Hand-over after the visit to the regional fire service's flying school

The school trains pilots who fly by the picture in their goggles. It needs a 3.5-inch FPV quadcopter that pupils can crash and mend. It buys by tender, 300 craft a year, and spares must fit the units that it already stocks.

**Must accept**
- Pack: four cells, 14.8 V, 750 mAh, 60 x 31 x 27 mm, 82 g, XT30 plug. Up to 890 W in bursts.
- Propellers: 88.9 mm, three blades, 1.5 mm pilot, two M2 screws 5 mm apart.
- Digital video transmitter: 29 x 30 x 14 mm, 22 g, four M2 on 20 x 20 mm, MMCX antenna jack in its rear edge.
- Camera: 19 mm wide, an M2 thread in each side.
- Control receiver 11 x 11 mm with its T antenna; satellite module 18 x 18 mm.
- USB-C for set-up.

**Targets**
- Under 250 g at take-off, pack included. Above that, the school's pupils need another licence.
- With propellers turning, inside a 225 mm square: the gates of the indoor course.
- Static thrust at least five times the take-off weight.
- Camera set by hand anywhere from level to 35 degrees up.
- A landing on one rotor, taken as 40 N upward there, leaves no lasting bend.
- A roll-over, taken as 20 N on the middle of the video antenna's cap, breaks nothing.
- Satellite reception and video hold in fast forward flight.
- Propellers and video antenna changed on the field with hand keys, without soldering.
- Flown in dry weather only.

**Our side**
We are a small precision workshop with an electronics bench. We cut no carbon or glass laminate, and we print no rubber-like plastics.

---

**What the brief asks of the structure**

The 40 N landing on a 0.25 kg craft is 160 m/s². That makes 3.5 N on the transmitter and 13 N on the pack. Flight loads are small beside this: five times the weight is 12.3 N, or 3.1 N a rotor.

**Decisions**

1. **Four rotors in an X, 160 mm across the diagonal.**
   - The motors stand 113 mm apart, so the swept width is 113 + 89 = 202 mm.
   - A plus layout of the same diagonal would be 160 + 89 = 249 mm wide. It misses the gate and puts a propeller before the camera.
   - At a diagonal of 150 mm the blade tips would strike the camera's guards. At 160 mm they pass about 2 mm clear.

2. **One braced plate carries everything.**
   - Four separate arms would let a pupil replace one. Each joint needs overlapping metal, though: 15 x 15 x 3 mm of aluminium is 1.9 g, or nearly 8 g for four, before screws.
   - I take the single plate and accept that a bent arm costs the whole plate.
   - A 4 mm brace on each side ties the front motor to the rear one.

3. **Aluminium 7075-T6, 3 mm, channelled from below.**
   - Carbon would be the natural choice, but we cannot cut it. Printed nylon of the same section would bend some forty times as far.
   - Channels 2.4 mm deep leave a 0.6 mm floor and save about 1,090 mm² x 2.4 mm x 0.00281 g/mm³ = 7 g.
   - The arm is 6 mm wide. Its channelled section, 26 mm from the motor, has a modulus of 4.0 mm³. At 40 N the stress is 40 x 26 / 4.0 = 260 MPa with no help from the brace. At the root, 55 mm out, about 5.3 mm of metal is left beside the lightening window, and it sees 40 x 55 / 8.0 = 275 MPa. Yield is near 500 MPa.
   - For the whole plate I estimate first yield near 50 N at a motor, to be tested.

4. **Pack below, electronics between two plates.**
   - On top, a 60 mm pack would need the whole 59 mm roof, where the antenna and screw heads stand.
   - Below, it hangs on a 15 mm strap against a 4 mm foam pad. All eight screws in the belly lie 0.1 mm under the surface, so nothing points at the cells. The price is that the pack meets the ground first. A crash can pierce a cell and start a fire, and the guard against that is still missed: before release a shoe of printed nylon must go under the pack and up over its ends, held by the same strap. Drop tests have to settle its thickness, and its weight comes on top of the craft's.

5. **Posts 35 mm long.**
   - Speed controller, flight controller and transmitter stand one above the other. The stack screws end 2.1 mm under the transmitter; with 32 mm posts it would sit on the stack's lock nuts, and the screws would stand 0.9 mm into its own screw holes.
   - The posts stand ahead of and behind the 29 mm wide transmitter.

6. **Motors 1604, 3,800 rpm a volt, direct drive.**
   - The pack's 890 W at 14.8 V is 60 A, or 15 A a motor. At 2.5 mN m an ampere that gives 38 mN m.
   - The pack and lead sag to 12.1 V and the winding takes 15 x 0.2 = 3 V, so the speed is 9.1 x 3,800 = 35,000 rpm. I estimate 4 N a rotor there.
   - A faster winding would ask for current that the pack lacks. A motor half as heavy again would add some 20 g to the craft.
   - Each controller channel is good for 35 A. Two 2 x 5 x 2.5 mm bearings, 6.5 mm apart, carry each shaft. A clip and shim pass the propeller's pull to the lower bearing, which stands against a shoulder.

7. **A camera held by friction between two cheeks.**
   - One M2 screw a side clamps the camera. Ribs behind it stop the tilt at level and at 40 degrees.
   - Each cheek has a sleeve on a front post. The camera joins the two, so neither can turn on its post.
   - The lens stands up to about 2.5 mm ahead of the cheeks, so they guard it from the side better than from a flat wall.

8. **Antennas set for flight, not for the bench.**
   - The craft flies nose down. The video mast leans 40 degrees aft and the satellite tray slopes 27 degrees, so at 27 degrees nose down the tray is level and the mast 13 degrees off upright.
   - The mast is 5.8 mm outside and 3.84 mm in its bore. With 20 N on the middle of the cap, 25.4 mm above the flare, the stress is 508 / 15.5 = 33 MPa, against roughly 45 MPa for sintered nylon. That is thin, so it goes to test.
   - The antenna's own stem is weaker. It is 3.53 mm thick, and the mast's upper ribs hold it 18.1 mm below the load: as a solid rod it would see 20 x 18.1 / 4.3 = 84 MPa, which plastic does not bear. Before release an antenna must be chosen whose stem has a metal jacket good for 362 N mm.

9. **Mounts in PA12 that push onto the posts.**
   - Stiff nylon cannot stretch over a post as rubber does. Each sleeve therefore has a loose 5.3 mm bore with one or two rings of three short ribs, reamed to 4.96 mm for the 5 mm post. The wall springs between the ribs.
   - I estimate 20 to 40 N to slide a mount on.

**How each family is made at 300 a year**

- Plates: drilled and routed from sheet. The main plate is also countersunk and channelled, all from the underside in one set-up.
- Posts: turned from 5 mm bar, knurled, skimmed back to 5 mm, drilled through and tapped M3 at both ends.
- Mounts: sintered, those with post sleeves standing upright so that the bores come out round; the ribs are then reamed. Moulds would not pay at this number.
- Boards: our own, populated on the bench. The speed controller has ten layers, six of them heavy copper; the flight controller has six layers.
- Pad: cut from self-adhesive foam sheet.
- Bought: motors, propellers, transmitter, camera, receiver, satellite module, antennas, strap, grommets and screws.

**Wires**

- Pack leads are 16 AWG, soldered through plated holes. Three 24 AWG wires run along each arm under tape, below the blades.
- A 470 µF capacitor lies across the supply. It is glued to the satellite tray and joined by two limp wires, so the speed controller stays free on its grommets.
- A ten-way harness joins the two boards. Receiver and satellite module have four-way plugs.
- The camera's cable hangs in a slack loop that takes up the tilt.

**Order of assembly**

1. On the bench: grommets into the boards, satellite module into its tray, receiver into its holder, transmitter under the top plate, cheeks onto the camera, video antenna into its mast.
2. Stack screws, pad and strap onto the main plate; then motors and posts, screwed from below.
3. Slide the tray down the rear posts. Seat the speed controller, solder its wires, glue in the capacitor and tape the arms.
4. Flight controller, lock nuts and harness.
5. Receiver holder, module plugs, then camera with cheeks.
6. Plug in the transmitter's supply and lay the top plate on. Slide the bridge in from astern, which also plugs in the antenna, and fit the four top screws.
7. Clip in the T antenna. Propellers go on last.

On the field, two screws free a propeller. With the T antenna unclipped, two more free the bridge with the video antenna. A motor change needs a soldering iron.

**Check against the brief**

| Target | Verdict |
|---|---|
| Under 250 g with pack | **Missed.** The parts estimate is 158 + 82 = 240 g, but it is low for metal plates, wire and the boards' copper. I expect about 252 g. The M3 screws and the M2 cap screws are titanium: in steel they would weigh 15 g, about 6 g more, and the craft 258 g. It may not be sold as under 250 g with this pack. Before release motors 2 g lighter each must take out 8 g: more than 2 g for the miss, which leaves under 6 g for the pack's shoe and the metal jacket of the antenna's stem. Such a motor has still to be chosen, and must be shown to give the 3.1 N a rotor that five times the weight asks. The model does not have these changes yet: it still has the present motors, and it lacks the shoe. The main plate keeps its metal for the 40 N, and a finished craft must be weighed with pack and shoe. |
| 225 mm square | Met: 202 mm |
| Thrust five times the weight | To be tested: estimate 16 N / 2.47 N = 6.5 with the present motors; lighter ones will give less |
| 890 W bursts | Met for current: 890 / 14.8 = 60 A, and the controllers hold the pack to 60 A, the plug's peak; its steady rating is 30 A. Not shown for heat: each motor then takes 15 A against 8 A rated, and its winding turns 15² x 0.2 = 45 W into heat. A bench run with the motor finally chosen must give the longest burst, and the controllers must be set to cut back by then |
| Camera level to 35 degrees | Met: 0 to 40 degrees |
| 40 N at a rotor | To be tested: yield estimated near 50 N |
| 20 N on the antenna | Open: a plastic stem would break, and a stronger one has still to be chosen; the mast is to be tested |
| Reception and video in forward flight | To be tested; the video antenna's cap stands above the satellite module |
| Field changes with hand keys | Met |
| Stocked units and USB-C | Met: 20 x 20 mm holes and 15.9 mm of height for the transmitter, 19 mm between the cheeks, pockets of 11.5 and 18.5 mm for receiver and satellite module, a 1.5 mm propeller pilot with M2 threads 5 mm apart, and an XT30 plug; the USB socket faces the right side |
| Dry weather | Met; boards and motors are open, so rain stays out of bounds |

**Trade-offs I accept**

- There is no switch and no fuse. The radio disarms the motors, and pulling the plug isolates the pack.
- I estimate that the plate rings at 125 to 145 Hz. Hover, at about 13,600 rpm, is 227 Hz, so the rotors pass through that band as they spin up. This needs a test with the flight controller's filters.

design.py (build123d, millimetres) builds the pieces and their assembly, and ends with product, the parts list, where each made piece names the folder of its shop programs. Its other words: bodies: what moves as one, the first standing still; joins: how the copies of a body hold; joints: a tree, each at 0 in the pose drawn; holds_by: the pair that keeps a setting, or hand, or load; stops: copies that meet at the end of a range; cables: drawn only; order: each copy with the way it comes from, and how far; show: about six seconds of the product at work; yearly: how many are made in a year; spec: the ratings, loads, sizes and flows of such a product; drives: what moves each axis; tools: tool points with their payload; balances: it walks, flies, swims or balances. Part 1 of 2:

FILE: design.py
"""A 3.5-inch FPV quadcopter on a braced one-piece plate. The nose points to -y, the craft's left to +x."""
import math

from build123d import *


# ---------------------------------------------------------------- frame
WHEELBASE = 160
REACH = WHEELBASE / 2
MOTOR_XY = REACH * math.cos(math.radians(45))
DECK = 10
PLATE_T = 3
BELLY = DECK - PLATE_T
ARM_W = 6
WAIST_R = 40
PAD_R = 7.2
PAD_BLEND = 1.5
BRACE_X = 57.7
BRACE_W = 4
EAR_R = 3.8  # plate round a post
ROOT_WINDOW = [(23, 22.3), (18.3, 9.5), (11.8, 15.5)]  # lightens each arm's root
WINDOW_R = 1.1
NOSE_WINDOW = (13, 4.5, -21.3)  # width, length, y
TAIL_NOTCH_Y = 21  # lets the battery lead down
SLOT_X, SLOT_W, SLOT_L = 13.5, 2.5, 17.5  # strap slots
M2, M3 = 2, 3
M2_CLEAR, M3_CLEAR = 2.2, 3.2
M2_PITCH, M3_PITCH = 0.4, 0.5
STACK = 20  # mates with 20 x 20 flight stacks and video transmitters
MOTOR_PCD = 9  # the 9 mm four-hole M2 motor pattern
SHAFT_RELIEF = 4.8
SUNK_HEAD, SUNK = 2.24, 0.1  # mates with ISO 10642: a head is 2.24 d across; it lies this far inside the belly, which the pack is strapped to
CHANNEL_FLOOR, CHANNEL_W = 0.6, 3.9
ARM_CHANNEL = (38, 54, 72.5)  # along the arm: the point of its taper, its full width, its end
BRACE_CHANNEL = (98, 2.4)
WAIST_CHANNEL = (17.8, 15)  # x, length
CORNER_CHANNEL = (9.5, 16.2, 6.6, 3)  # x, y, length and width, between a stack screw and a post
NOSE_CHANNEL = (-25.5, 14, 2.2)  # y, length, width
CROSS_RIB, CROSS_WINDOWS = 1.6, (7.2, 17.5)  # ribs between the stack screws; half width and end of the windows before and behind them

POST_D, POST_L = 5, 35
POST_THREAD = 7.5
POST_CHAMFER = 0.3
FRONT_POST = (11.4, -23.6)
REAR_POST = (11, 28.5)

TOP_Z = DECK + POST_L
TOP_T = 1.5
ROOF = TOP_Z + TOP_T
TOP_WINDOW = 20
TOP_HALF = 13.3
TOP_LOBE = (15, 7.5, 14.5)  # x, and from y to y
TOP_NECK = (11.3, 17.5)
TOP_NOTCH = (6.5, 13.3)
TOP_EAR = 3.5

PAD = (24, 40, 4)  # battery pad
STRAP_W, STRAP_T = 15, 1
STRAP_END, STRAP_TAIL = 46, -7  # x of the loop's far end, and of the tail that is laid back on it
BUCKLE = (16, 21.5, 2)
BUCKLE_X, BUCKLE_Z, BUCKLE_BAR = 33, 3.4, 4
WRAP_FROM, WRAP_L, WRAP_T = 46, 19, 0.25

# ---------------------------------------------------------------- motor 1604, bought complete and balanced; heights above the deck
BASE_D, BASE_T = 14, 2.2
BASE_SCALLOP = (8.2, 3)  # centre's radius, radius
TUBE_D, TUBE_H = 6.9, 9
SEAT_D = 6.4  # the stator's seat
BEARING = (2, 5, 2.5)  # MR52ZZ
BALLS, BALL_D, BALL_PCD = 7, 0.8, 3.5
BEARING_SEAT, BEARING_SHOULDER = BEARING[1] - 0.01, 4.2
WASHER = (2.2, 5, 1)
LEAD_IN = 0.15
STATOR_D, STATOR_H, STATOR_Z = 16, 4, 4.3
TEETH, POLES = 9, 12
TOOTH_W, YOKE_D, SHOE_T, SLOT_GAP = 1.5, 8.2, 0.6, 1.2
COIL_T, COIL_FROM, COIL_TO = 0.8, 4.5, 7.1
GLUE = 0.04  # on the diameter of a bonded seat
AIR_GAP = 0.2
MAGNET_ARC = 24  # degrees
BELL_D, RING_BORE = 20.2, 18.6
RING_Z, RING_TOP = 3.9, 9.7
RIM_TOP, CROWN_R, CROWN_Z = 10.3, 5, 11.7
SPIGOT_D, SPIGOT_Z, SPIGOT_BORE = RING_BORE - GLUE, STATOR_Z + STATOR_H, 16.9  # the magnets stand against its end
COMB_L, COMB_PLAY = 1.2, 0.2  # teeth between the magnets: length, and degrees of play a side
WEB_Z = 9.8  # underside of the spokes
HUB_R = 4
NOSE_D = 2.8  # bears on the upper bearing's inner ring
PROP_SEAT = 12.4
SPOKES, SPOKE_W, CHORD_AT, WINDOW_OUT, SPOKE_R = 6, 0.7, 5.8, 8.3, 0.52
CROWN_SUNK, RIDGE_W = 0.5, 0.6  # the crown is sunk between the ridges on its spokes
SHAFT_D, SHAFT_PRESS = 2, 0.01  # in the bell's hub only, above its thin nose
COLLAR = (2.5, 0.4)  # the shaft is pressed home to it
PILOT_D, PILOT_L = 1.5, 4.5  # mates with the T-mount of small propellers: 1.5 pilot, two M2 5 apart
PROP_SCREWS = 5
SHIM = (3, 0.2)
CLIP = (1.5, 4, 0.4)  # DIN 6799: groove, outside, thickness
GROOVE_W = CLIP[2] + 0.05
SHAFT_END = -1.4

# ---------------------------------------------------------------- propeller 3.5 x 2.5 x 3, bought
PROP_D, PROP_PITCH, BLADES = 88.9, 63.5, 3
PROP_HUB_D, PROP_HUB_H, PROP_DRAFT = 9.8, 5.5, 1
BLADE_Z = 2.75
ROOT_ANGLE = 24  # the helix is washed out to this toward the hub
BLADE_EDGE = 0.2  # land at the leading and trailing edges
CAMBER = 0.04
# radius, leading edge, trailing edge, thickness
BLADE = [(3.6, 2.6, -2.6, 1.9), (7, 4.0, -3.8, 1.6), (11, 5.0, -4.8, 1.3), (15, 5.2, -5.0, 1.1), (21, 4.9, -4.8, 0.9),
         (28, 4.3, -4.4, 0.75), (35, 3.5, -3.9, 0.6), (40, 2.8, -3.5, 0.5), (43, 2.1, -3.3, 0.45), (PROP_D / 2 - 0.1, 0.7, -2.9, 0.35)]
# corner, side, end, angle of the first blade, hand (1 turns anticlockwise from above)
ROTORS = [("front right", -1, -1, -120, -1), ("front left", 1, -1, -132, 1), ("rear left", 1, 1, 13, -1), ("rear right", -1, 1, 11, 1)]

# ---------------------------------------------------------------- stack
BOARD_T = 1.6
BOARD_HOLE = 3.2
GROMMET_D, GROMMET_LOW, GROMMET_HIGH = 4.7, 3.6, 2
NUT_AF, NUT_H, LOCK_NUT_H = 4, 1.6, 2.2
GROMMET_L = GROMMET_LOW + BOARD_T + GROMMET_HIGH
ESC_Z = DECK + NUT_H + GROMMET_LOW
FC_Z = ESC_Z + GROMMET_L
ESC = (30, 31, 3.5)  # width, length, corner
ESC_TABS = (34, 19.6)
ESC_TAIL = (17, 20)  # width, y of its end
MOTOR_PAD_X, MOTOR_PAD_PITCH = 15.1, 3.1
BATTERY_PAD = (5.2, 17.4)
PHASE_HOLE, BATTERY_HOLE = 1.5, 2.8  # plated, for the wires' tinned ends
CAP_PAD, CAP_HOLE = (1.75, 17.6), 0.8
FC = (30, 31.6, 4.5)
USB = (8.94, 7.3, 3.2)  # mates with USB type C
USB_PROUD = 0.6
SH = (2, 4.25, 2.9)  # mates with JST SH, 1.0 a way: a socket's width beyond its ways, its depth and its height
SH_MOUTH = (1.1, 3, 1.9)
SH_Y = 15  # the mouths of the sockets, at the front and the rear of the stack
HARNESS_WAYS, MODULE_WAYS = 10, 4
RECEIVER_SOCKET_X, SATELLITE_SOCKET_X = -4, 4
PLUG_PROUD, PLUG_PRESS = 1.5, 0.04
FC_TOP = FC_Z + BOARD_T
FC_PAD, FC_PAD_PITCH, FC_PAD_HOLE = (7.5, -14), 1.5, 0.7  # plated holes on both sides of the harness socket
VTX_PADS = [(-FC_PAD[0] - k * FC_PAD_PITCH, FC_PAD[1]) for k in range(4)]
SPARE_PADS = [(FC_PAD[0] + k * FC_PAD_PITCH, FC_PAD[1]) for k in range(2)]
BATTERY_D, PHASE_D, CAP_WIRE_D, FEED_D, SIGNAL_D = 2.4, 1.3, 1.1, 0.9, 0.7  # silicone wires of 16, 24, 26, 28 and 30 AWG
COAX_D, STRAND_D, BUNDLE_D = 1.1, 0.45, 1.8
WIRE_COLOURS = {"black": "#161618", "red": "#c8201e", "yellow": "#e0c020", "white": "#e8e8e4", "green": "#1f9a5c", "blue": "#2a5cc0", "orange": "#e07018", "grey": "#8a8a8c", "slate": "#33414c"}
RECEIVER_COLOURS = ("white", "yellow", "red", "black")  # from way 4 of its plug to way 1: the serial pair, 5 V, ground
SATELLITE_COLOURS = ("white", "green", "red", "black")
CAP_D, CAP_L, CAP_PITCH, CAP_TILT = 10, 12.5, 5, 10
CAP_FOOT = (0, 21.5, 22.4)
CAP_SEAT = CAP_D + 0.1  # room for a film of silicone
XT30 = (10.2, 13, 5.2)  # mates with a pack's XT30
XT30_AT, XT30_TURN = (37.5, 49.5, 0), -108

# ---------------------------------------------------------------- video transmitter
VTX = (29, 30, 1.2)  # width, length, corner
VTX_BOARD_T, VTX_WALL = 1.2, 1
VTX_LID, VTX_MIDDLE, VTX_FLOOR = 2.8, 4.8, 3.8
VTX_UPPER_Z = TOP_Z - VTX_LID - VTX_BOARD_T
VTX_LOWER_Z = VTX_UPPER_Z - VTX_MIDDLE - VTX_BOARD_T
VTX_SOCKET = (7.5, 4, 1.7)
VTX_SOCKET_Y = 2.2
VTX_POWER = (-5, 8, 3)  # x, width and height of the power socket
VTX_HEADER = (10.5, 0, 2.5, 12)  # x, y and size of the connector between the two boards
MIPI_W = 11
PLUG_COVER, PLUG_COVER_Y = (14, 3.4, 1.4), -14.2  # let into the lid; it holds the camera's plug down
JACK, JACK_BORE = (3.2, 4), (2.4, 2.5)  # mates with MMCX: the antenna's jack in the board's rear edge, square and length; its bore and depth
JACK_Z = VTX_UPPER_Z + JACK[0] / 2
ANTENNA_PLUG = [(3, 1.5), (1.8, 2.5)]  # diameter and end of its collar, which passes through the mast, and of its crimp

# ---------------------------------------------------------------- camera and cheeks
CAMERA_W = 19  # mates with micro camera mounts: 19 wide, M2 in each side
CAMERA_BACK, CAMERA_FRONT, CAMERA_CORNER = 7.8, 2.2, 2.6
CAMERA_THREAD = 3.4
LENS_D, LENS_END, GLASS_D = 14, 14.4, 11
PIVOT = (-37.4, 31)
TILT, TILT_MOST = 22, 40
CHEEK_T, CHEEK_EDGE = 2.1, 0.9
SLEEVE_D = 7
# An elastic sleeve is stretched over its post. A nylon one touches it with three short ribs, between which its wall springs: 20 to 40 N a mount
GRIP, BORE_RELIEF, BORE_CHAMFER = 0.04, 0.34, 0.3  # the ribs are reamed this much under the post; the bore is this much wider than they are
REAM_STOCK = 0.25  # the ribs are drawn as sintered, with this much on the diameter for the reamer
RIBS, RIB_ARC, RIB_L, RIB_RAMP, RIB_INSET = 3, 20, 1.5, 0.6, 2
CHEEK_Z = 15.5
CHEEK_OUTLINE = [(-25, CHEEK_Z, 0), (-25, 44, 0), (-33, 47, 14), (-43, 45.4, 14), (-52.4, 36.3, 6), (-42.1, 20.3, 10), (-38, CHEEK_Z, 0)]
CHEEK_UPPER = [(-46, 43.2, 1.3), (-27.3, 33.8, 2.8), (-27.3, 41, 2), (-34, 43.6, 10)]
CHEEK_LOWER = [(-41.8, 20.8, 2.7), (-27.3, 20.8, 1.7), (-27.3, 24.4, 1.7), (-41.8, 26.9, 2.7)]
CHEEK_HOLE = (-43.1, 36.3, 3)
CHEEK_SLOT = (-38.8, 12, 1.8)
STOP_T, STOP_Z = 2, 25.5  # rib inside a cheek that ends the camera's tilt both ways

# ---------------------------------------------------------------- antennas and tail
BRIDGE_T = 2.2
BRIDGE_HALF, BRIDGE_FRONT, BRIDGE_BACK = 14.5, 24.2, 37.5
BRIDGE_NOTCH = (6, 35.4)
MAST_Y, MAST_LEAN = 29.2, 40
MAST_D, MAST_L = 5.8, 15.1
# An elastic mast folds under a knock. A nylon one bears it with a flared root and a keel between the top plate's ears
ROOT_D, ROOT_FROM, ROOT_TO = 8, -3, 6.2  # along the mast
ROOT_BLEND = 0.6
KEEL = (12.4, 9.4, 1.5)
MAST_BORE, STEM_BELOW = 3.5, 5.5
MAST_RIBS, MAST_RIB_L = (7.5, 13.5), 1  # they hold the stem with 25 N, and let it slide in under a harder knock
STEM_D = MAST_BORE + 0.03
ANTENNA_CAP = [(3.1, 21.3), (3.1, 24.7), (5, 24.7), (7.1, 27.1), (7.1, 27.7), (6.9, 27.7), (6.9, 27.9), (7.1, 27.9), (6.7, 38.5)]
CLIP_D, CLIP_SLIT = 5.6, 2.3  # nylon jaws hardly spring, so the slit is only a little under the antenna's soft sleeve
CLIP_LEAD, CLIP_FLARE = 1, 30  # the slit's lead-in: its depth, and its angle a side
DIPOLE_Y, DIPOLE_Z = 36.3, 50.4
DIPOLE_L, DIPOLE_D = 56, 1.1
DIPOLE_SLEEVE = (2.6, 26)
BALUN_D, BALUN_L, BALUN_Y, BALUN_STUB = 4, 7.4, 0.9, 5.2

TAPE = (10, 0.8)  # side and thickness of the foam tape on the receiver and under the satellite module
POCKET_PLAY = 0.25
RECEIVER = (11, 11, 2.5)
HOLDER_TOP, HOLDER_H, HOLDER_WALL, HOLDER_FRONT = 33.6, 4, 0.9, 17
HOLDER_SKIRT = (6, 4.8)  # length and depth of the walls' front part
SADDLE, SADDLE_SLOT = (8, 2, 6.5), 2.4  # behind the receiver, down onto the capacitor; the receiver's coax passes through its slot
RECEIVER_TOP = HOLDER_TOP - HOLDER_WALL - TAPE[1]

GPS = (18, 3.8)  # side and thickness of the board with its parts
TRAY_POCKET = GPS[1] + TAPE[1]
PATCH = (16, 2)
TRAY_SLOPE = 27
TRAY_AT = (32.6, 19.6)  # y and z of the front of its rim
TRAY_WALL, TRAY_DEPTH = 1.1, 5.8
TRAY_L = GPS[0] + 2 * (TRAY_WALL + POCKET_PLAY)
TRAY_RING_H = 8.5
BOSS_X, BOSS_D = 11.5, 4.6
BOSS_AT = (6.6, 14)
BOSS_RISE, BAND_FOOT = 1.6, 0.8
TRAY_PILOT, TRAY_SCREW = 1.7, 4
BAND_W, BAND_T, BAND_SEAT = 4, 1.2, BOSS_RISE + BAND_FOOT
TRAY_WINDOW = (6, 3.6, 2.6)  # x, width and height: for the module's wires
TRAY_PEEP = 1.5  # in each side, to see the module's lamps
TIE, TIE_TOP = (3, 3), 16.5  # section of the bar between the rings
CRADLE = (7.4, 3.6)  # on that bar, for the capacitor

STACK_HOLES = [(x * STACK / 2, y * STACK / 2) for x in (-1, 1) for y in (-1, 1)]
POSTS = [(s * x, y) for x, y in (FRONT_POST, REAR_POST) for s in (-1, 1)]
MOTORS = [(sx * MOTOR_XY, sy * MOTOR_XY) for _, sx, sy, _, _ in ROTORS]
MOTOR_PADS = [(sx * MOTOR_PAD_X, sy * (k + 0.5) * MOTOR_PAD_PITCH) for _, sx, sy, _, _ in ROTORS for k in range(3)]
BATTERY_PADS = [(s * BATTERY_PAD[0], BATTERY_PAD[1]) for s in (-1, 1)]
MOTOR_HOLES = [(MOTOR_PCD / 2, 0), (0, MOTOR_PCD / 2), (-MOTOR_PCD / 2, 0), (0, -MOTOR_PCD / 2)]
PROP_HOLES = [(0, -PROP_SCREWS / 2), (0, PROP_SCREWS / 2)]
TRAY_BOSSES = [(s * BOSS_X, y) for y in BOSS_AT for s in (-1, 1)]
ABOVE, UNDER, AHEAD, ASTERN = (0, 0, 1), (0, 0, -1), (0, -1, 0), (0, 1, 0)
UP = (Align.CENTER, Align.CENTER, Align.MIN)
DOWN = (Align.CENTER, Align.CENTER, Align.MAX)
BELOW = Rot(180, 0, 0)
MAST = Pos(0, MAST_Y, ROOF + BRIDGE_T) * Rot(-MAST_LEAN, 0, 0)
TRAY = Pos(0, *TRAY_AT) * Rot(-TRAY_SLOPE, 0, 0)
CAMERA = Pos(0, *PIVOT) * Rot(-TILT, 0, 0)
CAN = Pos(CAP_FOOT) * Rot(CAP_TILT - 90, 0, 0)


def outline(corners):
    """A sketch from corners (x, y, radius)."""
    with BuildSketch() as sketch:
        with BuildLine():
            Polyline(*[c[:2] for c in corners], close=True)
        make_face()
        for x, y, radius in corners:
            if radius:
                fillet(sketch.vertices().sort_by_distance((x, y, 0))[0], radius)
    return sketch.sketch


def both_sides(corners):
    """The corners of one side, followed by their mirror images."""
    return corners + [(-x, y, r) for x, y, r in reversed(corners)]


def half_section(points):
    """The section (radius, z) of a round piece, in the XZ plane."""
    with BuildSketch(Plane.XZ) as sketch:
        with BuildLine():
            Polyline(*points, close=True)
        make_face()
    return sketch.sketch


def grip_bore(d, low, high, bands, rib_length=RIB_L):
    """The room inside a sleeve, from z low to high: a loose bore with chamfered mouths, less a set of ramped ribs at each height in bands, which are reamed to d."""
    r, land, half = (d + BORE_RELIEF) / 2, (d - REAM_STOCK) / 2, rib_length / 2
    with BuildPart() as rib:
        revolve(half_section([(land, -half), (land, half), (r, half + RIB_RAMP), (r + 0.1, 0), (r, -half - RIB_RAMP)]), revolution_arc=RIB_ARC)
    with BuildPart() as bore:
        revolve(half_section([(0, low), (r + BORE_CHAMFER, low), (r, low + BORE_CHAMFER), (r, high - BORE_CHAMFER), (r + BORE_CHAMFER, high), (0, high)]))
        with Locations(*[(0, 0, z) for z in bands]):
            with PolarLocations(0, RIBS, 90 - RIB_ARC / 2):
                add(rib.part, mode=Mode.SUBTRACT)
    return bore.part


# ================================================================ frame
def make_main_plate():
    step = ARM_W / 2 * math.sqrt(2)  # an arm's edge, along x from its centre line
    tip_in, tip_out = MOTOR_XY - step / 2, MOTOR_XY + step / 2
    nose_x, nose_y = FRONT_POST[0] + EAR_R, FRONT_POST[1] - EAR_R
    tail_in, tail_x, tail_y = REAR_POST[0] - EAR_R, REAR_POST[0] + EAR_R, REAR_POST[1] + EAR_R
    body = both_sides([(nose_x, nose_y, 3), (nose_x, -nose_x - step, 2), (tip_in, -tip_out, 0), (tip_out, -tip_in, 0), (step, 0, WAIST_R),
                       (tip_out, tip_in, 0), (tip_in, tip_out, 0), (tail_x, tail_x + step, 3), (tail_x, tail_y, 3.5), (tail_in, tail_y, 3.5), (tail_in, TAIL_NOTCH_Y, 3)])
    hub, side, (half, end) = CROSS_RIB / math.sqrt(2), STACK / 2, CROSS_WINDOWS
    (point, full, tip), wide = ARM_CHANNEL, CHANNEL_W / 2
    with BuildPart() as plate:
        with BuildSketch() as plan:
            add(outline(body))
            with GridLocations(2 * BRACE_X, 0, 2, 1):
                Rectangle(BRACE_W, 2 * MOTOR_XY)
            fork = BRACE_X - BRACE_W / 2
            fillet([v for v in plan.vertices() if math.dist((abs(v.X), abs(v.Y)), (fork, fork - step)) < 0.01], PAD_BLEND)
            with Locations(*MOTORS):
                Circle(PAD_R)
            fillet([v for v in plan.vertices() if abs(math.dist((abs(v.X), abs(v.Y)), (MOTOR_XY, MOTOR_XY)) - PAD_R) < 0.01 and abs(abs(v.Y) - MOTOR_XY) > 0.1], PAD_BLEND)
            for _, sx, sy, _, _ in ROTORS:
                add(outline([(sx * x, sy * y, WINDOW_R) for x, y in ROOT_WINDOW]), mode=Mode.SUBTRACT)
            with GridLocations(2 * SLOT_X, 0, 2, 1):
                RectangleRounded(SLOT_W, SLOT_L, WINDOW_R, mode=Mode.SUBTRACT)
            with Locations((0, NOSE_WINDOW[2])):
                RectangleRounded(*NOSE_WINDOW[:2], 2, mode=Mode.SUBTRACT)
            with PolarLocations(0, 2):
                add(outline([(0, hub, WINDOW_R), (half, hub + half, 1.5), (half, end, 1.5), (-half, end, 1.5), (-half, hub + half, 1.5)]), mode=Mode.SUBTRACT)
                add(outline([(hub, 0, WINDOW_R), (side, hub - side, WINDOW_R), (side, side - hub, WINDOW_R)]), mode=Mode.SUBTRACT)
        extrude(amount=PLATE_T)
        with BuildSketch():
            with PolarLocations(0, 4, 45):
                add(outline([(point, 0, WINDOW_R), (full, -wide, 20), (tip, -wide, 1.8), (tip, wide, 1.8), (full, wide, 20)]))
            with GridLocations(2 * BRACE_X, 0, 2, 1):
                SlotOverall(*BRACE_CHANNEL, rotation=90)
            with GridLocations(2 * WAIST_CHANNEL[0], 0, 2, 1):
                SlotOverall(WAIST_CHANNEL[1], CHANNEL_W, rotation=90)
            with GridLocations(2 * CORNER_CHANNEL[0], 2 * CORNER_CHANNEL[1], 2, 2):
                SlotOverall(*CORNER_CHANNEL[2:], rotation=90)
            with Locations((0, NOSE_CHANNEL[0])):
                SlotOverall(*NOSE_CHANNEL[1:])
        extrude(amount=PLATE_T - CHANNEL_FLOOR, mode=Mode.SUBTRACT)
        for places, d, clear in ((POSTS, M3, M3_CLEAR), (STACK_HOLES, M2, M2_CLEAR)):
            with Locations(*[Pos(x, y) * BELOW for x, y in places]):
                CounterSinkHole(clear / 2, SUNK_HEAD * d / 2 + SUNK, counter_sink_angle=90)
        with Locations(*MOTORS):
            Hole(SHAFT_RELIEF / 2)
            with Locations(*MOTOR_HOLES):
                Hole(M2_CLEAR / 2)
    return plate.part


def make_top_plate():
    def end(post, way):
        """From the waist over the lobe and the neck, round the post's ear into the notch."""
        x, y = post[0] + TOP_EAR, abs(post[1])
        corners = [(TOP_HALF, TOP_LOBE[1] - 1.2, 1.5), (TOP_LOBE[0], TOP_LOBE[1] + 0.6, 2), (TOP_LOBE[0], TOP_LOBE[2] - 1, 2.5), (TOP_NECK[0], TOP_LOBE[2] + 1, 2.5),
                   (TOP_NECK[0], y - TOP_EAR - 1, 2.5), (x, y - 2, 3), (x, y + TOP_EAR, 3.2), (TOP_NOTCH[0] + 1, y + TOP_EAR, 3.2), (TOP_NOTCH[0], y - TOP_EAR, 8), (*TOP_NOTCH, 2)]
        return [(cx, way * cy, r) for cx, cy, r in corners]

    with BuildPart() as plate:
        extrude(outline(both_sides(end(FRONT_POST, -1)[::-1] + end(REAR_POST, 1))), TOP_T, dir=(0, 0, 1))
        Hole(TOP_WINDOW / 2)
        with Locations(*POSTS):
            Hole(M3_CLEAR / 2)
        with Locations(*STACK_HOLES):
            Hole(M2_CLEAR / 2)
    return plate.part


def make_post():
    """Knurled outside and sized over its crests, drilled through, and tapped M3 at both ends."""
    with BuildPart() as post:
        Cylinder(POST_D / 2, POST_L, align=UP)
        chamfer(post.edges().filter_by(GeomType.CIRCLE), POST_CHAMFER)
        Hole((M3 - M3_PITCH) / 2)
        with Locations(BELOW, Pos(0, 0, POST_L)):
            Hole(M3 / 2, POST_THREAD)
    return post.part


def make_battery_pad():
    with BuildPart() as pad:
        with BuildSketch():
            RectangleRounded(PAD[0], PAD[1], 3)
        extrude(amount=PAD[2])
    return pad.part


def make_strap():
    """Sewn round the buckle's inner bar, over the plate through both slots, through the buckle, and back along itself."""
    half = STRAP_T / 2
    over, under = BUCKLE_Z + BUCKLE[2] + half, BUCKLE_Z - half
    window = BUCKLE[0] / 2 - BUCKLE_BAR - half
    path = [(BUCKLE_X - 14, under), (BUCKLE_X - window, under), (BUCKLE_X - window, over), (SLOT_X, over), (SLOT_X, DECK + half), (-SLOT_X, DECK + half),
            (-SLOT_X, half), (STRAP_END, half), (STRAP_END, over), (BUCKLE_X + window, over), (BUCKLE_X + window, under),
            (STRAP_END - 2.5, under), (STRAP_END - 2.5, STRAP_T + half + 0.1), (STRAP_TAIL, STRAP_T + half + 0.1)]
    radii = [0, 0.6, 0.6, 1.5, 0.8, 0.8, 4, 2.6, 2.6, 0.6, 0.6, 0.6, 0.6, 0]
    with BuildPart() as strap:
        with BuildSketch(Plane.XZ):
            with BuildLine() as line:
                Polyline(*path)
                for point, radius in zip(path, radii):
                    if radius:
                        fillet(line.vertices().sort_by_distance(point)[0], radius)
                offset(amount=half)
            make_face()
        extrude(amount=STRAP_W / 2, both=True)
    return strap.part


def make_buckle():
    with BuildPart() as buckle:
        with BuildSketch():
            RectangleRounded(BUCKLE[0], BUCKLE[1], 3)
            RectangleRounded(BUCKLE[0] - 2 * BUCKLE_BAR, STRAP_W + 1, 0.5, mode=Mode.SUBTRACT)
        extrude(amount=BUCKLE[2])
        fillet(buckle.edges().filter_by(Plane.XY), 0.4)
    return buckle.part


def make_wire_wrap():
    """Tape round an arm and its three motor wires; x runs along the arm, z = 0 on the deck."""
    crown = 1.5 * PHASE_D + 0.2
    with BuildPart() as wrap:
        with BuildSketch(Plane.YZ):
            inside = Polygon((-ARM_W / 2, -PLATE_T), (ARM_W / 2, -PLATE_T), (ARM_W / 2, 0), (crown, PHASE_D + 0.2), (-crown, PHASE_D + 0.2), (-ARM_W / 2, 0), align=None)
            offset(amount=WRAP_T)
            add(inside, mode=Mode.SUBTRACT)
        extrude(amount=WRAP_L)
    return wrap.part


# ================================================================ motor
def make_motor_base():
    bore, low, high = BEARING_SEAT / 2, BEARING[2], TUBE_H - BEARING[2]
    with BuildPart() as base:
        revolve(half_section([(bore + LEAD_IN, 0), (BASE_D / 2, 0), (BASE_D / 2, BASE_T), (TUBE_D / 2, BASE_T), (TUBE_D / 2, STATOR_Z), (SEAT_D / 2, STATOR_Z),
                              (SEAT_D / 2, TUBE_H - LEAD_IN), (SEAT_D / 2 - LEAD_IN, TUBE_H), (bore + LEAD_IN, TUBE_H), (bore, TUBE_H - LEAD_IN), (bore, high),
                              (BEARING_SHOULDER / 2, high), (BEARING_SHOULDER / 2, low), (bore, low), (bore, LEAD_IN)]))
        with PolarLocations(BASE_SCALLOP[0], 4, 45):  # air, and the way out for the wires
            Hole(BASE_SCALLOP[1])
        with Locations(*MOTOR_HOLES):
            Hole(M2 / 2)
    return base.part


def make_stator_core():
    with BuildPart() as core:
        with BuildSketch():
            Circle(STATOR_D / 2)
            Circle(STATOR_D / 2 - SHOE_T, mode=Mode.SUBTRACT)
            with PolarLocations(STATOR_D / 2, TEETH, 180 / TEETH):
                Rectangle(4 * SHOE_T, SLOT_GAP, mode=Mode.SUBTRACT)
            with PolarLocations(0, TEETH):
                Rectangle(STATOR_D / 2 - SHOE_T / 2, TOOTH_W, align=(Align.MIN, Align.CENTER))
            Circle(YOKE_D / 2)
            Circle((SEAT_D + GLUE) / 2, mode=Mode.SUBTRACT)
        extrude(amount=STATOR_H)
    return core.part


def make_winding():
    """Nine coils, and under them the ring of wire that joins them in three phases."""
    with BuildPart() as coil:
        with BuildSketch(Plane.YZ.offset(COIL_FROM)):
            with Locations((0, STATOR_H / 2)):
                RectangleRounded(TOOTH_W + 2 * COIL_T, STATOR_H + 2.6 * COIL_T, 1.2)
                Rectangle(TOOTH_W, STATOR_H, mode=Mode.SUBTRACT)
        extrude(amount=COIL_TO - COIL_FROM)
    with BuildPart() as winding:
        with PolarLocations(0, TEETH):
            add(coil.part)
        revolve(half_section([(COIL_FROM - 0.3, -0.9), (COIL_FROM + 0.5, -0.9), (COIL_FROM + 0.5, -0.3), (COIL_FROM - 0.3, -0.3)]))
    return winding.part


def make_bearing_outer():
    """With its balls and both shields, which stand still with it"""
    with BuildPart() as ring:
        Cylinder(BEARING[1] / 2, BEARING[2], align=UP)
        chamfer(ring.edges().filter_by(GeomType.CIRCLE), 0.1)
        Hole(BALL_PCD / 2 - 0.2)
        with Locations((0, 0, BEARING[2] / 2)):
            Cylinder(BALL_PCD / 2 + 0.3, BEARING[2] - 0.5, mode=Mode.SUBTRACT)
            with PolarLocations(BALL_PCD / 2, BALLS):
                Sphere(BALL_D / 2, rotation=(0, 0, 180))
    return ring.part


def make_bearing_inner():
    with BuildPart() as ring:
        Cylinder(BALL_PCD / 2 - 0.25, BEARING[2], align=UP)
        Hole(BEARING[0] / 2)
        with Locations((0, 0, BEARING[2] / 2)):
            Torus(BALL_PCD / 2, BALL_D / 2 + 0.02, mode=Mode.SUBTRACT)
    return ring.part


def bell_spokes(width):
    """The hub, six spokes, and the three bars that cross every second one."""
    with BuildSketch() as spokes:
        Circle(HUB_R + 0.1)
        with PolarLocations(0, SPOKES, 90):
            Rectangle(BELL_D, width, align=(Align.MIN, Align.CENTER))
        with PolarLocations(CHORD_AT, SPOKES // 2, 90):
            Rectangle(width, BELL_D)
    return spokes.sketch


def make_bell():
    bore, floor, comb = SHAFT_D / 2, PROP_SEAT - COLLAR[1], SPIGOT_Z - COMB_L
    with BuildPart() as sinking:
        revolve(half_section([(CROWN_R + 0.5, CROWN_Z - CROWN_SUNK), (BELL_D / 2 + 0.5, RIM_TOP - CROWN_SUNK), (BELL_D / 2 + 0.5, CROWN_Z), (CROWN_R + 0.5, CROWN_Z)]))
        extrude(bell_spokes(RIDGE_W), PROP_SEAT, mode=Mode.SUBTRACT)
    with BuildPart() as seat:
        revolve(half_section([(STATOR_D / 2, RING_Z), (BELL_D / 2, RING_Z), (BELL_D / 2, SPIGOT_Z), (STATOR_D / 2, SPIGOT_Z)]), revolution_arc=MAGNET_ARC + 2 * COMB_PLAY)
    with BuildPart() as bell:
        revolve(half_section([(bore, TUBE_H), (NOSE_D / 2, TUBE_H), (NOSE_D / 2, WEB_Z), (SPIGOT_BORE / 2, WEB_Z), (SPIGOT_BORE / 2, comb), (SPIGOT_D / 2, comb),
                              (SPIGOT_D / 2, RING_TOP), (BELL_D / 2, RING_TOP), (BELL_D / 2, RIM_TOP), (CROWN_R, CROWN_Z), (HUB_R, CROWN_Z), (HUB_R, PROP_SEAT),
                              (COLLAR[0] / 2 + 0.05, PROP_SEAT), (COLLAR[0] / 2 + 0.05, floor), (bore + LEAD_IN, floor), (bore, floor - LEAD_IN)]))
        with BuildSketch() as windows:
            Circle(WINDOW_OUT)
            add(bell_spokes(SPOKE_W), mode=Mode.SUBTRACT)
            fillet(windows.vertices(), SPOKE_R)
        extrude(amount=PROP_SEAT, mode=Mode.SUBTRACT)
        add(sinking.part, mode=Mode.SUBTRACT)
        with PolarLocations(0, POLES, -COMB_PLAY):  # the magnets' seats
            add(seat.part, mode=Mode.SUBTRACT)
        with Locations(*PROP_HOLES):
            Hole(M2 / 2)
    return bell.part


def make_flux_ring():
    with BuildPart() as ring:
        Cylinder(BELL_D / 2, RING_TOP - RING_Z, align=UP)
        Hole(RING_BORE / 2)
        chamfer(ring.edges().filter_by(GeomType.CIRCLE), LEAD_IN)
    return ring.part


def make_magnet():
    """Neighbours face the stator with opposite poles."""
    inside, outside = STATOR_D / 2 + AIR_GAP, (RING_BORE - GLUE) / 2
    with BuildPart() as magnet:
        revolve(half_section([(inside, 0), (outside, 0), (outside, STATOR_H), (inside, STATOR_H)]), revolution_arc=MAGNET_ARC)
    return magnet.part


def make_shaft():
    r, seat, groove, pilot, top = SHAFT_D / 2, (SHAFT_D + SHAFT_PRESS) / 2, CLIP[0] / 2, PILOT_D / 2, PROP_SEAT + PILOT_L
    with BuildPart() as shaft:
        revolve(half_section([(0, SHAFT_END), (r - LEAD_IN, SHAFT_END), (r, SHAFT_END + LEAD_IN), (r, -SHIM[1] - GROOVE_W), (groove, -SHIM[1] - GROOVE_W), (groove, -SHIM[1]), (r, -SHIM[1]),
                              (r, WEB_Z), (seat, WEB_Z + LEAD_IN), (seat, PROP_SEAT - COLLAR[1]), (COLLAR[0] / 2, PROP_SEAT - COLLAR[1]), (COLLAR[0] / 2, PROP_SEAT),
                              (pilot, PROP_SEAT), (pilot, top - LEAD_IN), (pilot - LEAD_IN, top), (0, top)]))
    return shaft.part


def make_shim():
    with BuildPart() as shim:
        Cylinder(SHIM[0] / 2, SHIM[1], align=UP)
        Hole(SHAFT_D / 2 + 0.05)
    return shim.part


def make_washer():
    with BuildPart() as washer:
        Cylinder(WASHER[1] / 2, WASHER[2], align=UP)
        Hole(WASHER[0] / 2)
    return washer.part


def make_clip():
    with BuildPart() as clip:
        with BuildSketch():
            Circle(CLIP[1] / 2)
            Circle(CLIP[0] / 2, mode=Mode.SUBTRACT)
            Rectangle(CLIP[1], 0.85 * CLIP[0], align=(Align.MIN, Align.CENTER), mode=Mode.SUBTRACT)
        extrude(amount=CLIP[2])
    return clip.part


# ================================================================ propellers
def camber_line(radius, lead, trail, hand, share):
    """The point of a blade's mean line at that share of the chord, from the trailing edge."""
    slope = min(PROP_PITCH / (2 * math.pi * radius), math.tan(math.radians(ROOT_ANGLE)))
    y = trail + share * (lead - trail)
    return Vector(radius, hand * y, BLADE_Z + y * slope + 4 * CAMBER * (lead - trail) * share * (1 - share))


def aerofoil(radius, lead, trail, thickness, hand):
    """A blade's section, thickest a third of the way behind its leading edge."""
    fullness = [(0, 0), (0.1, 0.25), (0.35, 0.75), (0.65, 1), (0.92, 0.6), (1, 0)]
    back, face = ([camber_line(radius, lead, trail, hand, share) + (0, 0, side * (BLADE_EDGE + full * (thickness - BLADE_EDGE)) / 2) for share, full in fullness] for side in (1, -1))
    with BuildLine() as section:
        Spline(*back)
        Line(back[-1], face[-1])
        Spline(*face[::-1])
        Line(face[0], back[0])
    return Face(section.wire())


def propeller(hand):
    with BuildPart() as blade:
        loft([aerofoil(*row, hand) for row in BLADE])
    with BuildPart() as prop:
        Cone(PROP_HUB_D / 2, PROP_HUB_D / 2 - PROP_HUB_H * math.tan(math.radians(PROP_DRAFT)), PROP_HUB_H, align=UP)
        fillet(prop.edges().group_by(Axis.Z)[-1], 0.3)
        with PolarLocations(0, BLADES):
            add(blade.part)
        Hole(PILOT_D / 2 + 0.025)
        with Locations(*PROP_HOLES):
            Hole(M2_CLEAR / 2)
    return prop.part


def make_propeller_ccw():
    return propeller(1)


def make_propeller_cw():
    return propeller(-1)


# ================================================================ stack
def make_esc():
    """Four-channel 35 A speed controller: motor pads on the side tabs, battery pads on the tail."""
    x, y, tab_x, tab_y, tail = ESC[0] / 2, ESC[1] / 2, ESC_TABS[0] / 2, ESC_TABS[1] / 2, ESC_TAIL[0] / 2
    corners = [(x, -y, ESC[2]), (x, -tab_y, 1), (tab_x, -tab_y, 0.8), (tab_x, tab_y, 0.8), (x, tab_y, 1), (x, y, ESC[2]), (tail + 2, y, 1), (tail, ESC_TAIL[1], 1.5)]
    with BuildPart() as board:
        extrude(outline(both_sides(corners)), BOARD_T, dir=(0, 0, 1))
        with Locations(*STACK_HOLES):
            Hole(BOARD_HOLE / 2)
        with Locations(*MOTOR_PADS):
            Hole(PHASE_HOLE / 2)
        with Locations(*BATTERY_PADS):
            Hole(BATTERY_HOLE / 2)
        with Locations(CAP_PAD, (-CAP_PAD[0], CAP_PAD[1])):
            Hole(CAP_HOLE / 2)
    return board.part


def make_flight_controller():
    with BuildPart() as board:
        with BuildSketch():
            RectangleRounded(*FC)
        extrude(amount=BOARD_T)
        with Locations(*STACK_HOLES):
            Hole(BOARD_HOLE / 2)
        with Locations(*VTX_PADS, *SPARE_PADS):
            Hole(FC_PAD_HOLE / 2)
    return board.part


def make_grommet():
    """z = 0 on the underside of its board."""
    r, waist, top = GROMMET_D / 2, BOARD_HOLE / 2, BOARD_T + GROMMET_HIGH
    with BuildPart() as grommet:
        revolve(half_section([(M2 / 2 + 0.05, -GROMMET_LOW), (r, -GROMMET_LOW), (r, 0), (waist, 0), (waist, BOARD_T), (r, BOARD_T), (r, top), (M2 / 2 + 0.05, top)]))
        fillet([e for e in grommet.edges().filter_by(GeomType.CIRCLE) if e.radius > waist + 0.1], 0.3)
    return grommet.part


def make_usb_socket():
    """Its mouth lies in y = 0 and faces -y."""
    with BuildPart() as socket:
        with BuildSketch(Plane.XZ):
            with Locations((0, USB[2] / 2)):
                RectangleRounded(USB[0], USB[2], 1.3)
        extrude(amount=-USB[1])
        with BuildSketch(Plane.XZ):
            with Locations((0, USB[2] / 2)):
                RectangleRounded(8.34, 2.56, 1.1)
                Rectangle(6.7, 0.7, mode=Mode.SUBTRACT)  # tongue
        extrude(amount=-6.2, mode=Mode.SUBTRACT)
    return socket.part


def sh_socket(ways):
    """Its mouth lies in y = 0 and faces -y; the slot in its roof keys the plug."""
    with BuildPart() as socket:
        Box(ways + SH[0], *SH[1:], align=(Align.CENTER, Align.MIN, Align.MIN))
        with Locations((0, 0, SH[2] / 2)):
            Box(ways + SH_MOUTH[0], *SH_MOUTH[1:], align=(Align.CENTER, Align.MIN, Align.CENTER), mode=Mode.SUBTRACT)
            Box(2, SH_MOUTH[1], SH[2], align=(Align.CENTER, Align.MIN, Align.MIN), mode=Mode.SUBTRACT)
    return socket.part


def sh_plug(ways):
    with BuildPart() as plug:
        with Locations((0, -PLUG_PROUD, SH[2] / 2)):
            Box(ways + SH_MOUTH[0] + PLUG_PRESS, SH_MOUTH[1] + PLUG_PROUD, SH_MOUTH[2], align=(Align.CENTER, Align.MIN, Align.CENTER))
            Box(1.8, SH_MOUTH[1] + PLUG_PROUD, SH[2] / 2, align=(Align.CENTER, Align.MIN, Align.MIN))  # key
    return plug.part


def make_harness_socket():
    return sh_socket(HARNESS_WAYS)


def make_harness_plug():
    return sh_plug(HARNESS_WAYS)


def make_module_socket():
    return sh_socket(MODULE_WAYS)


def make_module_plug():
    return sh_plug(MODULE_WAYS)


def make_solder_joint():
    """The bead over a motor wire's tinned end."""
    with BuildPart() as bead:
        with BuildSketch():
            SlotOverall(3.2, 2.2)
        extrude(amount=1.4)
        fillet(bead.edges().group_by(Axis.Z)[-1], 1)
    return bead.part


def make_battery_joint():
    """Solder round a battery lead's tinned end; z = 0 on the board's underside."""
    core, rim = (BATTERY_HOLE - GLUE) / 2, BATTERY_HOLE / 2 + 0.4
    with BuildPart() as joint:
        revolve(half_section([(0, 0), (core, 0), (core, BOARD_T), (rim, BOARD_T), (rim, BOARD_T + 1.2), (0, BOARD_T + 1.2)]))
        fillet(joint.edges().group_by(Axis.Z)[-1], 1)
    return joint.part


def make_capacitor():
    """Along z from its foot, where its legs are cut short for two limp wires; the cross in its end is the vent."""
    with BuildPart() as capacitor:
        Cylinder(CAP_D / 2, CAP_L, align=UP)
        fillet(capacitor.edges().filter_by(GeomType.CIRCLE), 0.6)
        with Locations((0, 0, CAP_L)):
            Hole(CAP_D / 2 - 1.2, 0.2)
            with PolarLocations(0, 2, 45, 180):
                Box(CAP_D - 4, 0.3, 0.4, align=DOWN, mode=Mode.SUBTRACT)
        with GridLocations(CAP_PITCH, 0, 2, 1):
            Cylinder(0.3, 0.8, align=DOWN)
    return capacitor.part


def make_battery_plug():
    """Its mouth faces +y; one rounded and one square side key it."""
    w, h = XT30[0] / 2, XT30[2]
    with BuildPart() as plug:
        extrude(Plane.XZ * outline([(-w, 0, 0.4), (w, 0, 2), (w, h, 2), (-w, h, 0.4)]), XT30[1], dir=(0, 1, 0))
        with BuildSketch(Plane.XZ.offset(-XT30[1])):
            add(outline([(0.7 - w, 0.7, 0), (w - 0.7, 0.7, 1.4), (w - 0.7, h - 0.7, 1.4), (0.7 - w, h - 0.7, 0)]))
            with Locations((-2.5, h / 2), (2.5, h / 2)):
                Circle(1, mode=Mode.SUBTRACT)  # pins
        extrude(amount=6, dir=(0, -1, 0), mode=Mode.SUBTRACT)
    return plug.part


# ================================================================ video transmitter
def vtx_plan(inset=0.0):
    with BuildSketch() as plan:
        Rectangle(VTX[0] - 2 * inset, VTX[1] - 2 * inset)
        chamfer(plan.vertices(), VTX[2])
        with Locations(*STACK_HOLES):
            Circle(M2 / 2 + (1.2 if inset else 0), mode=Mode.SUBTRACT)
    return plan.sketch


def vtx_shell(height, pocket, windows):
    """pocket: from z to z; windows: centre and size of each opening in the walls."""
    with BuildPart() as shell:
        extrude(vtx_plan(), height)
        for low, high in pocket:
            extrude(Pos(0, 0, low) * vtx_plan(VTX_WALL), high - low, mode=Mode.SUBTRACT)
        for centre, size in windows:
            with Locations(centre):
                Box(*size, mode=Mode.SUBTRACT)
    return shell.part


def make_vtx_lid():
    return vtx_shell(VTX_LID, [(0, VTX_LID - 0.8)], [((-VTX[0] / 2, 0.5, 0), (3, 16, 3.8)), ((0, -VTX[1] / 2, 0), (MIPI_W + 1, 3, 3.8)), ((0, VTX[1] / 2, 0), (JACK[0] + 0.8, 3, 4)),
                                                     ((0, PLUG_COVER_Y, VTX_LID), (PLUG_COVER[0] + 0.2, PLUG_COVER[1] + 0.2, 2 * PLUG_COVER[2]))])


def make_vtx_middle():
    return vtx_shell(VTX_MIDDLE, [(0, 3.1), (3.8, VTX_MIDDLE)], [((-VTX[0] / 2, -4.3, VTX_MIDDLE / 2), (3, 3.6, VTX_MIDDLE)), ((-VTX[0] / 2, -8, VTX_MIDDLE), (2.2, 4, 2.4)),
                                                                 ((VTX_POWER[0], -VTX[1] / 2, 0), (VTX_POWER[1] + 0.4, 3, 2 * VTX_POWER[2] + 0.2)),
                                                                 ((*VTX_HEADER[:2], 0), (VTX_HEADER[2] + 1, VTX_HEADER[3] + 1, 2 * VTX_MIDDLE))])


def make_vtx_floor():
    return vtx_shell(VTX_FLOOR, [(1.6, VTX_FLOOR)], [((-VTX[0] / 2, -0.5, VTX_FLOOR), (3, 19, 2.4)), ((-VTX[0] / 2, VTX_SOCKET_Y, VTX_FLOOR), (3, VTX_SOCKET[0] + 0.5, 3.8))])


def vtx_board(parts):
    """parts: x, y and size of what stands on it, or hangs under it if its height is negative."""
    with BuildPart() as board:
        extrude(vtx_plan(), VTX_BOARD_T)
        for x, y, w, l, h in parts:
            with Locations((x, y, VTX_BOARD_T if h > 0 else 0)):
                Box(w, l, abs(h), align=UP if h > 0 else DOWN)
    return board.part


def make_vtx_video_board():
    """Video encoder, the camera's socket, and the antenna's jack, which opens astern."""
    with BuildPart() as board:
        add(vtx_board([(1, 0, 10, 10, 1.2), (0, 2 - VTX[1] / 2, MIPI_W, 4, 1.4), (0, 0, 8, 8, -0.9)]))
        with Locations((0, VTX[1] / 2)):
            Box(JACK[0], JACK[1], JACK[0], align=(Align.CENTER, Align.MAX, Align.MIN))
        with Locations(Pos(0, VTX[1] / 2, JACK[0] / 2) * Rot(-90, 0, 0)):
            Hole(JACK_BORE[0] / 2, JACK_BORE[1])
    return board.part


def make_vtx_plug_cover():
    with BuildPart() as cover:
        with BuildSketch():
            SlotOverall(*PLUG_COVER[:2])
        extrude(amount=-PLUG_COVER[2])
    return cover.part


def make_vtx_radio_board():
    """Radio, power amplifier and supply."""
    return vtx_board([(2, 1, 10, 10, 1.3), (1.6 - VTX[0] / 2, -4.3, 3, 3.2, 3), (2, 0, 7, 12, -1.5), (*VTX_HEADER, VTX_MIDDLE)])

def small_socket(width, depth, height):
    with BuildPart() as socket:
        Box(width, depth, height, align=(Align.CENTER, Align.MIN, Align.MIN))
        with Locations((0, 0, height / 2)):
            Box(width - 1, depth - 1, height - 0.8, align=(Align.CENTER, Align.MIN, Align.CENTER), mode=Mode.SUBTRACT)
    return socket.part


def make_vtx_socket():
    return small_socket(*VTX_SOCKET)


def make_vtx_power_plug():
    """The supply's plug, seated in its socket."""
    with BuildPart() as plug:
        Box(VTX_POWER[1], 4, VTX_POWER[2], align=(Align.CENTER, Align.MIN, Align.MIN))
        with Locations((0, 0, VTX_POWER[2] / 2)):
            Box(VTX_POWER[1] - 1, 1.2, VTX_POWER[2] - 0.8, align=(Align.CENTER, Align.MAX, Align.CENTER))
    return plug.part


# ================================================================ camera
def make_camera_case():
    """The pivot is the x axis; it looks along -y."""
    with BuildPart() as case:
        with BuildSketch(Plane.XZ.offset(-CAMERA_BACK)) as plan:
            Rectangle(CAMERA_W, CAMERA_W)
            chamfer(plan.vertices(), CAMERA_CORNER)
        extrude(amount=CAMERA_BACK + CAMERA_FRONT)
        fillet(case.edges().filter_by(Axis.Y), 1.5)
        chamfer(case.faces().filter_by(Axis.Y).edges(), 0.6)
        with BuildSketch(Plane.XZ.offset(CAMERA_FRONT)):
            Circle(LENS_D / 2)
        extrude(amount=3)
        with BuildSketch(Plane.XZ.offset(-2)):
            Circle(6)  # M12 lens mount
        extrude(amount=CAMERA_FRONT + 5, mode=Mode.SUBTRACT)
        with BuildSketch(Plane.XZ.offset(-2)):
            RectangleRounded(15, 15, 2)  # room for the sensor board
        extrude(amount=3 - CAMERA_BACK, mode=Mode.SUBTRACT)
        with Locations(Plane.YZ.offset(CAMERA_W / 2), Plane.ZY.offset(CAMERA_W / 2)):
            Hole(M2 / 2, CAMERA_THREAD)
    return case.part


def make_camera_board():
    with BuildPart() as board:
        with BuildSketch(Plane.XZ.offset(-2)):
            RectangleRounded(14.6, 14.6, 2)
        extrude(amount=-1.2)
        with BuildSketch(Plane.XZ.offset(-2)):
            Rectangle(7, 6)  # image sensor
        extrude(amount=0.8)
    return board.part


def make_lens():
    """Along z from the pivot: thread, toothed lock ring, barrel and hood."""
    r, ring = LENS_D / 2, CAMERA_FRONT + 3
    with BuildPart() as lens:
        revolve(half_section([(3, 0), (6, 0), (6, ring), (r, ring), (r, ring + 1.8), (6, ring + 1.8), (6, 9), (r, 10), (r, LENS_END - 0.4), (r - 0.4, LENS_END),
                              (GLASS_D / 2 + 0.4, LENS_END), (GLASS_D / 2, LENS_END - 0.6), (GLASS_D / 2, LENS_END - 2), (3, LENS_END - 2)]))
        with Locations((0, 0, ring)):
            with PolarLocations(r, 24):
                Box(0.6, 0.7, 1.8, align=UP, mode=Mode.SUBTRACT)
    return lens.part


def make_lens_glass():
    with BuildPart() as glass:
        with BuildSketch(Plane.XZ):
            with BuildLine():
                Polyline((0, 2), (0, 0), (GLASS_D / 2, 0), (GLASS_D / 2, 1))
                TangentArc((0, 2), (GLASS_D / 2, 1), tangent=(1, 0))
            make_face()
        revolve()
    return glass.part


def make_cheek_left():
    """A guard for the camera, with a sleeve for the front post; the top plate pushes it to its height."""
    side = Plane.YZ.offset(CAMERA_W / 2)
    with BuildPart() as cheek:
        with BuildSketch(side):
            add(outline(CHEEK_OUTLINE))
            add(outline(CHEEK_UPPER), mode=Mode.SUBTRACT)
            add(outline(CHEEK_LOWER), mode=Mode.SUBTRACT)
            with Locations(CHEEK_HOLE[:2]):
                Circle(CHEEK_HOLE[2] / 2, mode=Mode.SUBTRACT)
            with Locations((CHEEK_SLOT[0], PIVOT[1])):
                SlotOverall(*CHEEK_SLOT[1:], mode=Mode.SUBTRACT)
            with Locations(PIVOT):
                Circle(M2_CLEAR / 2, mode=Mode.SUBTRACT)  # seat of the screw
        extrude(amount=CHEEK_T, dir=(1, 0, 0))
        chamfer(cheek.faces().sort_by(Axis.X)[-1].outer_wire().edges().sort_by(Axis.Y)[:-1], CHEEK_EDGE)
        face_y, back_y = PIVOT[0] + CAMERA_BACK, FRONT_POST[1] - 1
        knee_z = PIVOT[1] - CAMERA_BACK * math.tan(math.radians(TILT_MOST / 2))
        with BuildSketch(side):
            Polygon((face_y, STOP_Z), (back_y, STOP_Z - back_y + face_y), (back_y, knee_z + (back_y - face_y) / math.tan(math.radians(TILT_MOST))), (face_y, knee_z), align=None)
        extrude(amount=STOP_T, dir=(-1, 0, 0))
        with Locations((*FRONT_POST, CHEEK_Z)):
            Cylinder(SLEEVE_D / 2, TOP_Z - CHEEK_Z, align=UP)
        with Locations(FRONT_POST):
            add(grip_bore(POST_D - GRIP, CHEEK_Z, TOP_Z, (CHEEK_Z + RIB_INSET, TOP_Z - RIB_INSET)), mode=Mode.SUBTRACT)
    return cheek.part


def make_cheek_right():
    with BuildPart() as cheek:
        add(mirror(make_cheek_left(), Plane.YZ, mode=Mode.PRIVATE))
    return cheek.part


# ================================================================ antennas and tail
def make_bridge():
    """Carries the video antenna in its leaning mast and the control antenna in two slit clips."""
    plan = both_sides([(4, BRIDGE_FRONT + 0.5, 12), (BRIDGE_HALF, BRIDGE_FRONT - 0.5, 2.5), (BRIDGE_HALF, BRIDGE_BACK, 0.8), (BRIDGE_NOTCH[0], BRIDGE_BACK, 0.8), (*BRIDGE_NOTCH, 1)])
    lip, throat, mouth = CLIP_D / 2, CLIP_SLIT / 2, CLIP_SLIT / 2 + CLIP_LEAD * math.tan(math.radians(CLIP_FLARE))
    with BuildPart() as mast:
        with BuildSketch(Plane(MAST).offset(ROOT_FROM)):
            with Locations((0, (ROOT_D - MAST_D) / 2)):
                Circle(ROOT_D / 2)
        with BuildSketch(Plane(MAST).offset(ROOT_TO)):
            Circle(MAST_D / 2)
        loft()
        with Locations(MAST * Pos(0, 0, ROOT_TO)):
            Cylinder(MAST_D / 2, MAST_L - ROOT_TO, align=UP)
        split(bisect_by=Plane.XY.offset(ROOF + BRIDGE_T / 2))
    with BuildPart() as bridge:
        extrude(Pos(0, 0, ROOF) * outline(plan), BRIDGE_T, dir=(0, 0, 1))
        fillet(bridge.edges().group_by(Axis.Z)[-1], 0.4)
        with BuildSketch(Plane.XY.offset(ROOF)):
            with Locations((0, BRIDGE_NOTCH[1])):
                RectangleRounded(*KEEL[:2], 1, align=(Align.CENTER, Align.MAX))
        extrude(amount=-KEEL[2])
        add(mast.part)
        fillet(bridge.edges(Select.NEW).filter_by_position(Axis.Z, ROOF + BRIDGE_T - 0.01, ROOF + BRIDGE_T + 0.01), ROOT_BLEND)
        for x in (BRIDGE_NOTCH[0], -BRIDGE_HALF):
            with BuildSketch(Plane.YZ.offset(x)):
                with Locations((DIPOLE_Y, DIPOLE_Z)):
                    Circle(CLIP_D / 2)
                Polygon((DIPOLE_Y - 2.6, ROOF), (BRIDGE_BACK + 0.4, ROOF), (DIPOLE_Y + 2.6, DIPOLE_Z - 1), (DIPOLE_Y - 2.6, DIPOLE_Z - 1), align=None)
            extrude(amount=BRIDGE_HALF - BRIDGE_NOTCH[0])
        with BuildSketch(Plane.YZ):
            with Locations((DIPOLE_Y, DIPOLE_Z)):
                Circle((DIPOLE_SLEEVE[0] - GRIP) / 2)
                Rectangle(CLIP_D, CLIP_SLIT, align=(Align.MIN, Align.CENTER))
                Polygon((lip - CLIP_LEAD, -throat), (lip, -mouth), (lip, mouth), (lip - CLIP_LEAD, throat), align=None)
        extrude(amount=BRIDGE_HALF, both=True, mode=Mode.SUBTRACT)
        with Locations(MAST):
            add(grip_bore(MAST_BORE, -2 * STEM_BELOW, MAST_L, MAST_RIBS, MAST_RIB_L), mode=Mode.SUBTRACT)
        with Locations(*POSTS[2:]):
            Cylinder(M3_CLEAR / 2, ROOF + BRIDGE_T, align=UP, mode=Mode.SUBTRACT)
    return bridge.part


def make_video_antenna():
    with BuildPart() as antenna:
        revolve(half_section([(0, -STEM_BELOW), (STEM_D / 2, -STEM_BELOW), (STEM_D / 2, ANTENNA_CAP[0][1]), *ANTENNA_CAP, (0, ANTENNA_CAP[-1][1])]))
        fillet(antenna.edges().group_by(Axis.Z)[-1], 1.8)
        chamfer(antenna.edges().group_by(Axis.Z)[0], BORE_CHAMFER)
    return antenna.part


def make_antenna_plug():
    """On the video antenna's lead; z = 0 on the jack's face."""
    with BuildPart() as plug:
        Cylinder((JACK_BORE[0] + PLUG_PRESS) / 2, JACK_BORE[1] - 0.2, align=DOWN)
        chamfer(plug.edges().group_by(Axis.Z)[0], BORE_CHAMFER)
        for diameter, end in ANTENNA_PLUG:
            Cylinder(diameter / 2, end, align=UP)
    return plug.part


def make_control_antenna():
    """A dipole along x; its feed leaves toward +y."""
    with BuildPart() as antenna:
        for diameter, length in ((DIPOLE_D, DIPOLE_L), DIPOLE_SLEEVE):
            Cylinder(diameter / 2, length, rotation=(0, 90, 0))
        with Locations((0, BALUN_Y)):
            Cylinder(BALUN_D / 2, BALUN_L, rotation=(0, 90, 0))
        with BuildSketch(Plane.XZ.offset(-BALUN_Y)):
            Circle(BALUN_D / 2 - 0.3)
        extrude(amount=BALUN_Y - BALUN_STUB)
    return antenna.part


def make_receiver_holder():
    """A channel, open below, between two rings for the rear posts; the receiver is taped under its roof. It is pushed down until its saddle meets the capacitor."""
    room, length, low = RECEIVER[0] + 2 * POCKET_PLAY, RECEIVER[1] + POCKET_PLAY, HOLDER_TOP - HOLDER_H
    with BuildPart() as holder:
        with BuildSketch(Plane.XY.offset(HOLDER_TOP)):
            with Locations((0, HOLDER_FRONT)):
                Rectangle(room + 2 * HOLDER_WALL, length + SADDLE[1], align=(Align.CENTER, Align.MIN))
            with Locations((0, REAR_POST[1])):
                Rectangle(2 * REAR_POST[0], 3)
            with Locations(*POSTS[2:]):
                Circle(SLEEVE_D / 2)
        extrude(amount=-HOLDER_H)
        with Locations((0, HOLDER_FRONT, HOLDER_TOP)):
            Box(room + 2 * HOLDER_WALL, *HOLDER_SKIRT, align=(Align.CENTER, Align.MIN, Align.MAX))
        with Locations((0, HOLDER_FRONT + length, HOLDER_TOP)):
            Box(*SADDLE, align=(Align.CENTER, Align.MIN, Align.MAX))
        with Locations((0, HOLDER_FRONT, HOLDER_TOP - HOLDER_WALL)):
            Box(room, length, SADDLE[2], align=(Align.CENTER, Align.MIN, Align.MAX), mode=Mode.SUBTRACT)
        with Locations((0, HOLDER_FRONT, RECEIVER_TOP)):
            Box(SADDLE_SLOT, length + SADDLE[1], SADDLE[2], align=(Align.CENTER, Align.MIN, Align.MAX), mode=Mode.SUBTRACT)
        with Locations(CAN):
            Cylinder(CAP_SEAT / 2, CAP_L, align=UP, mode=Mode.SUBTRACT)
        with Locations(*POSTS[2:]):
            add(grip_bore(POST_D - GRIP, low, HOLDER_TOP, [low + RIB_INSET]), mode=Mode.SUBTRACT)
    return holder.part


def make_foam_tape():
    with BuildPart() as tape:
        Box(TAPE[0], TAPE[0], TAPE[1], align=UP)
    return tape.part


def make_receiver():
    """A small board in a shrink sleeve."""
    with BuildPart() as receiver:
        Box(*RECEIVER, align=(Align.CENTER, Align.MIN, Align.MAX))
        fillet(receiver.edges().filter_by(Axis.Y), 0.5)
    return receiver.part
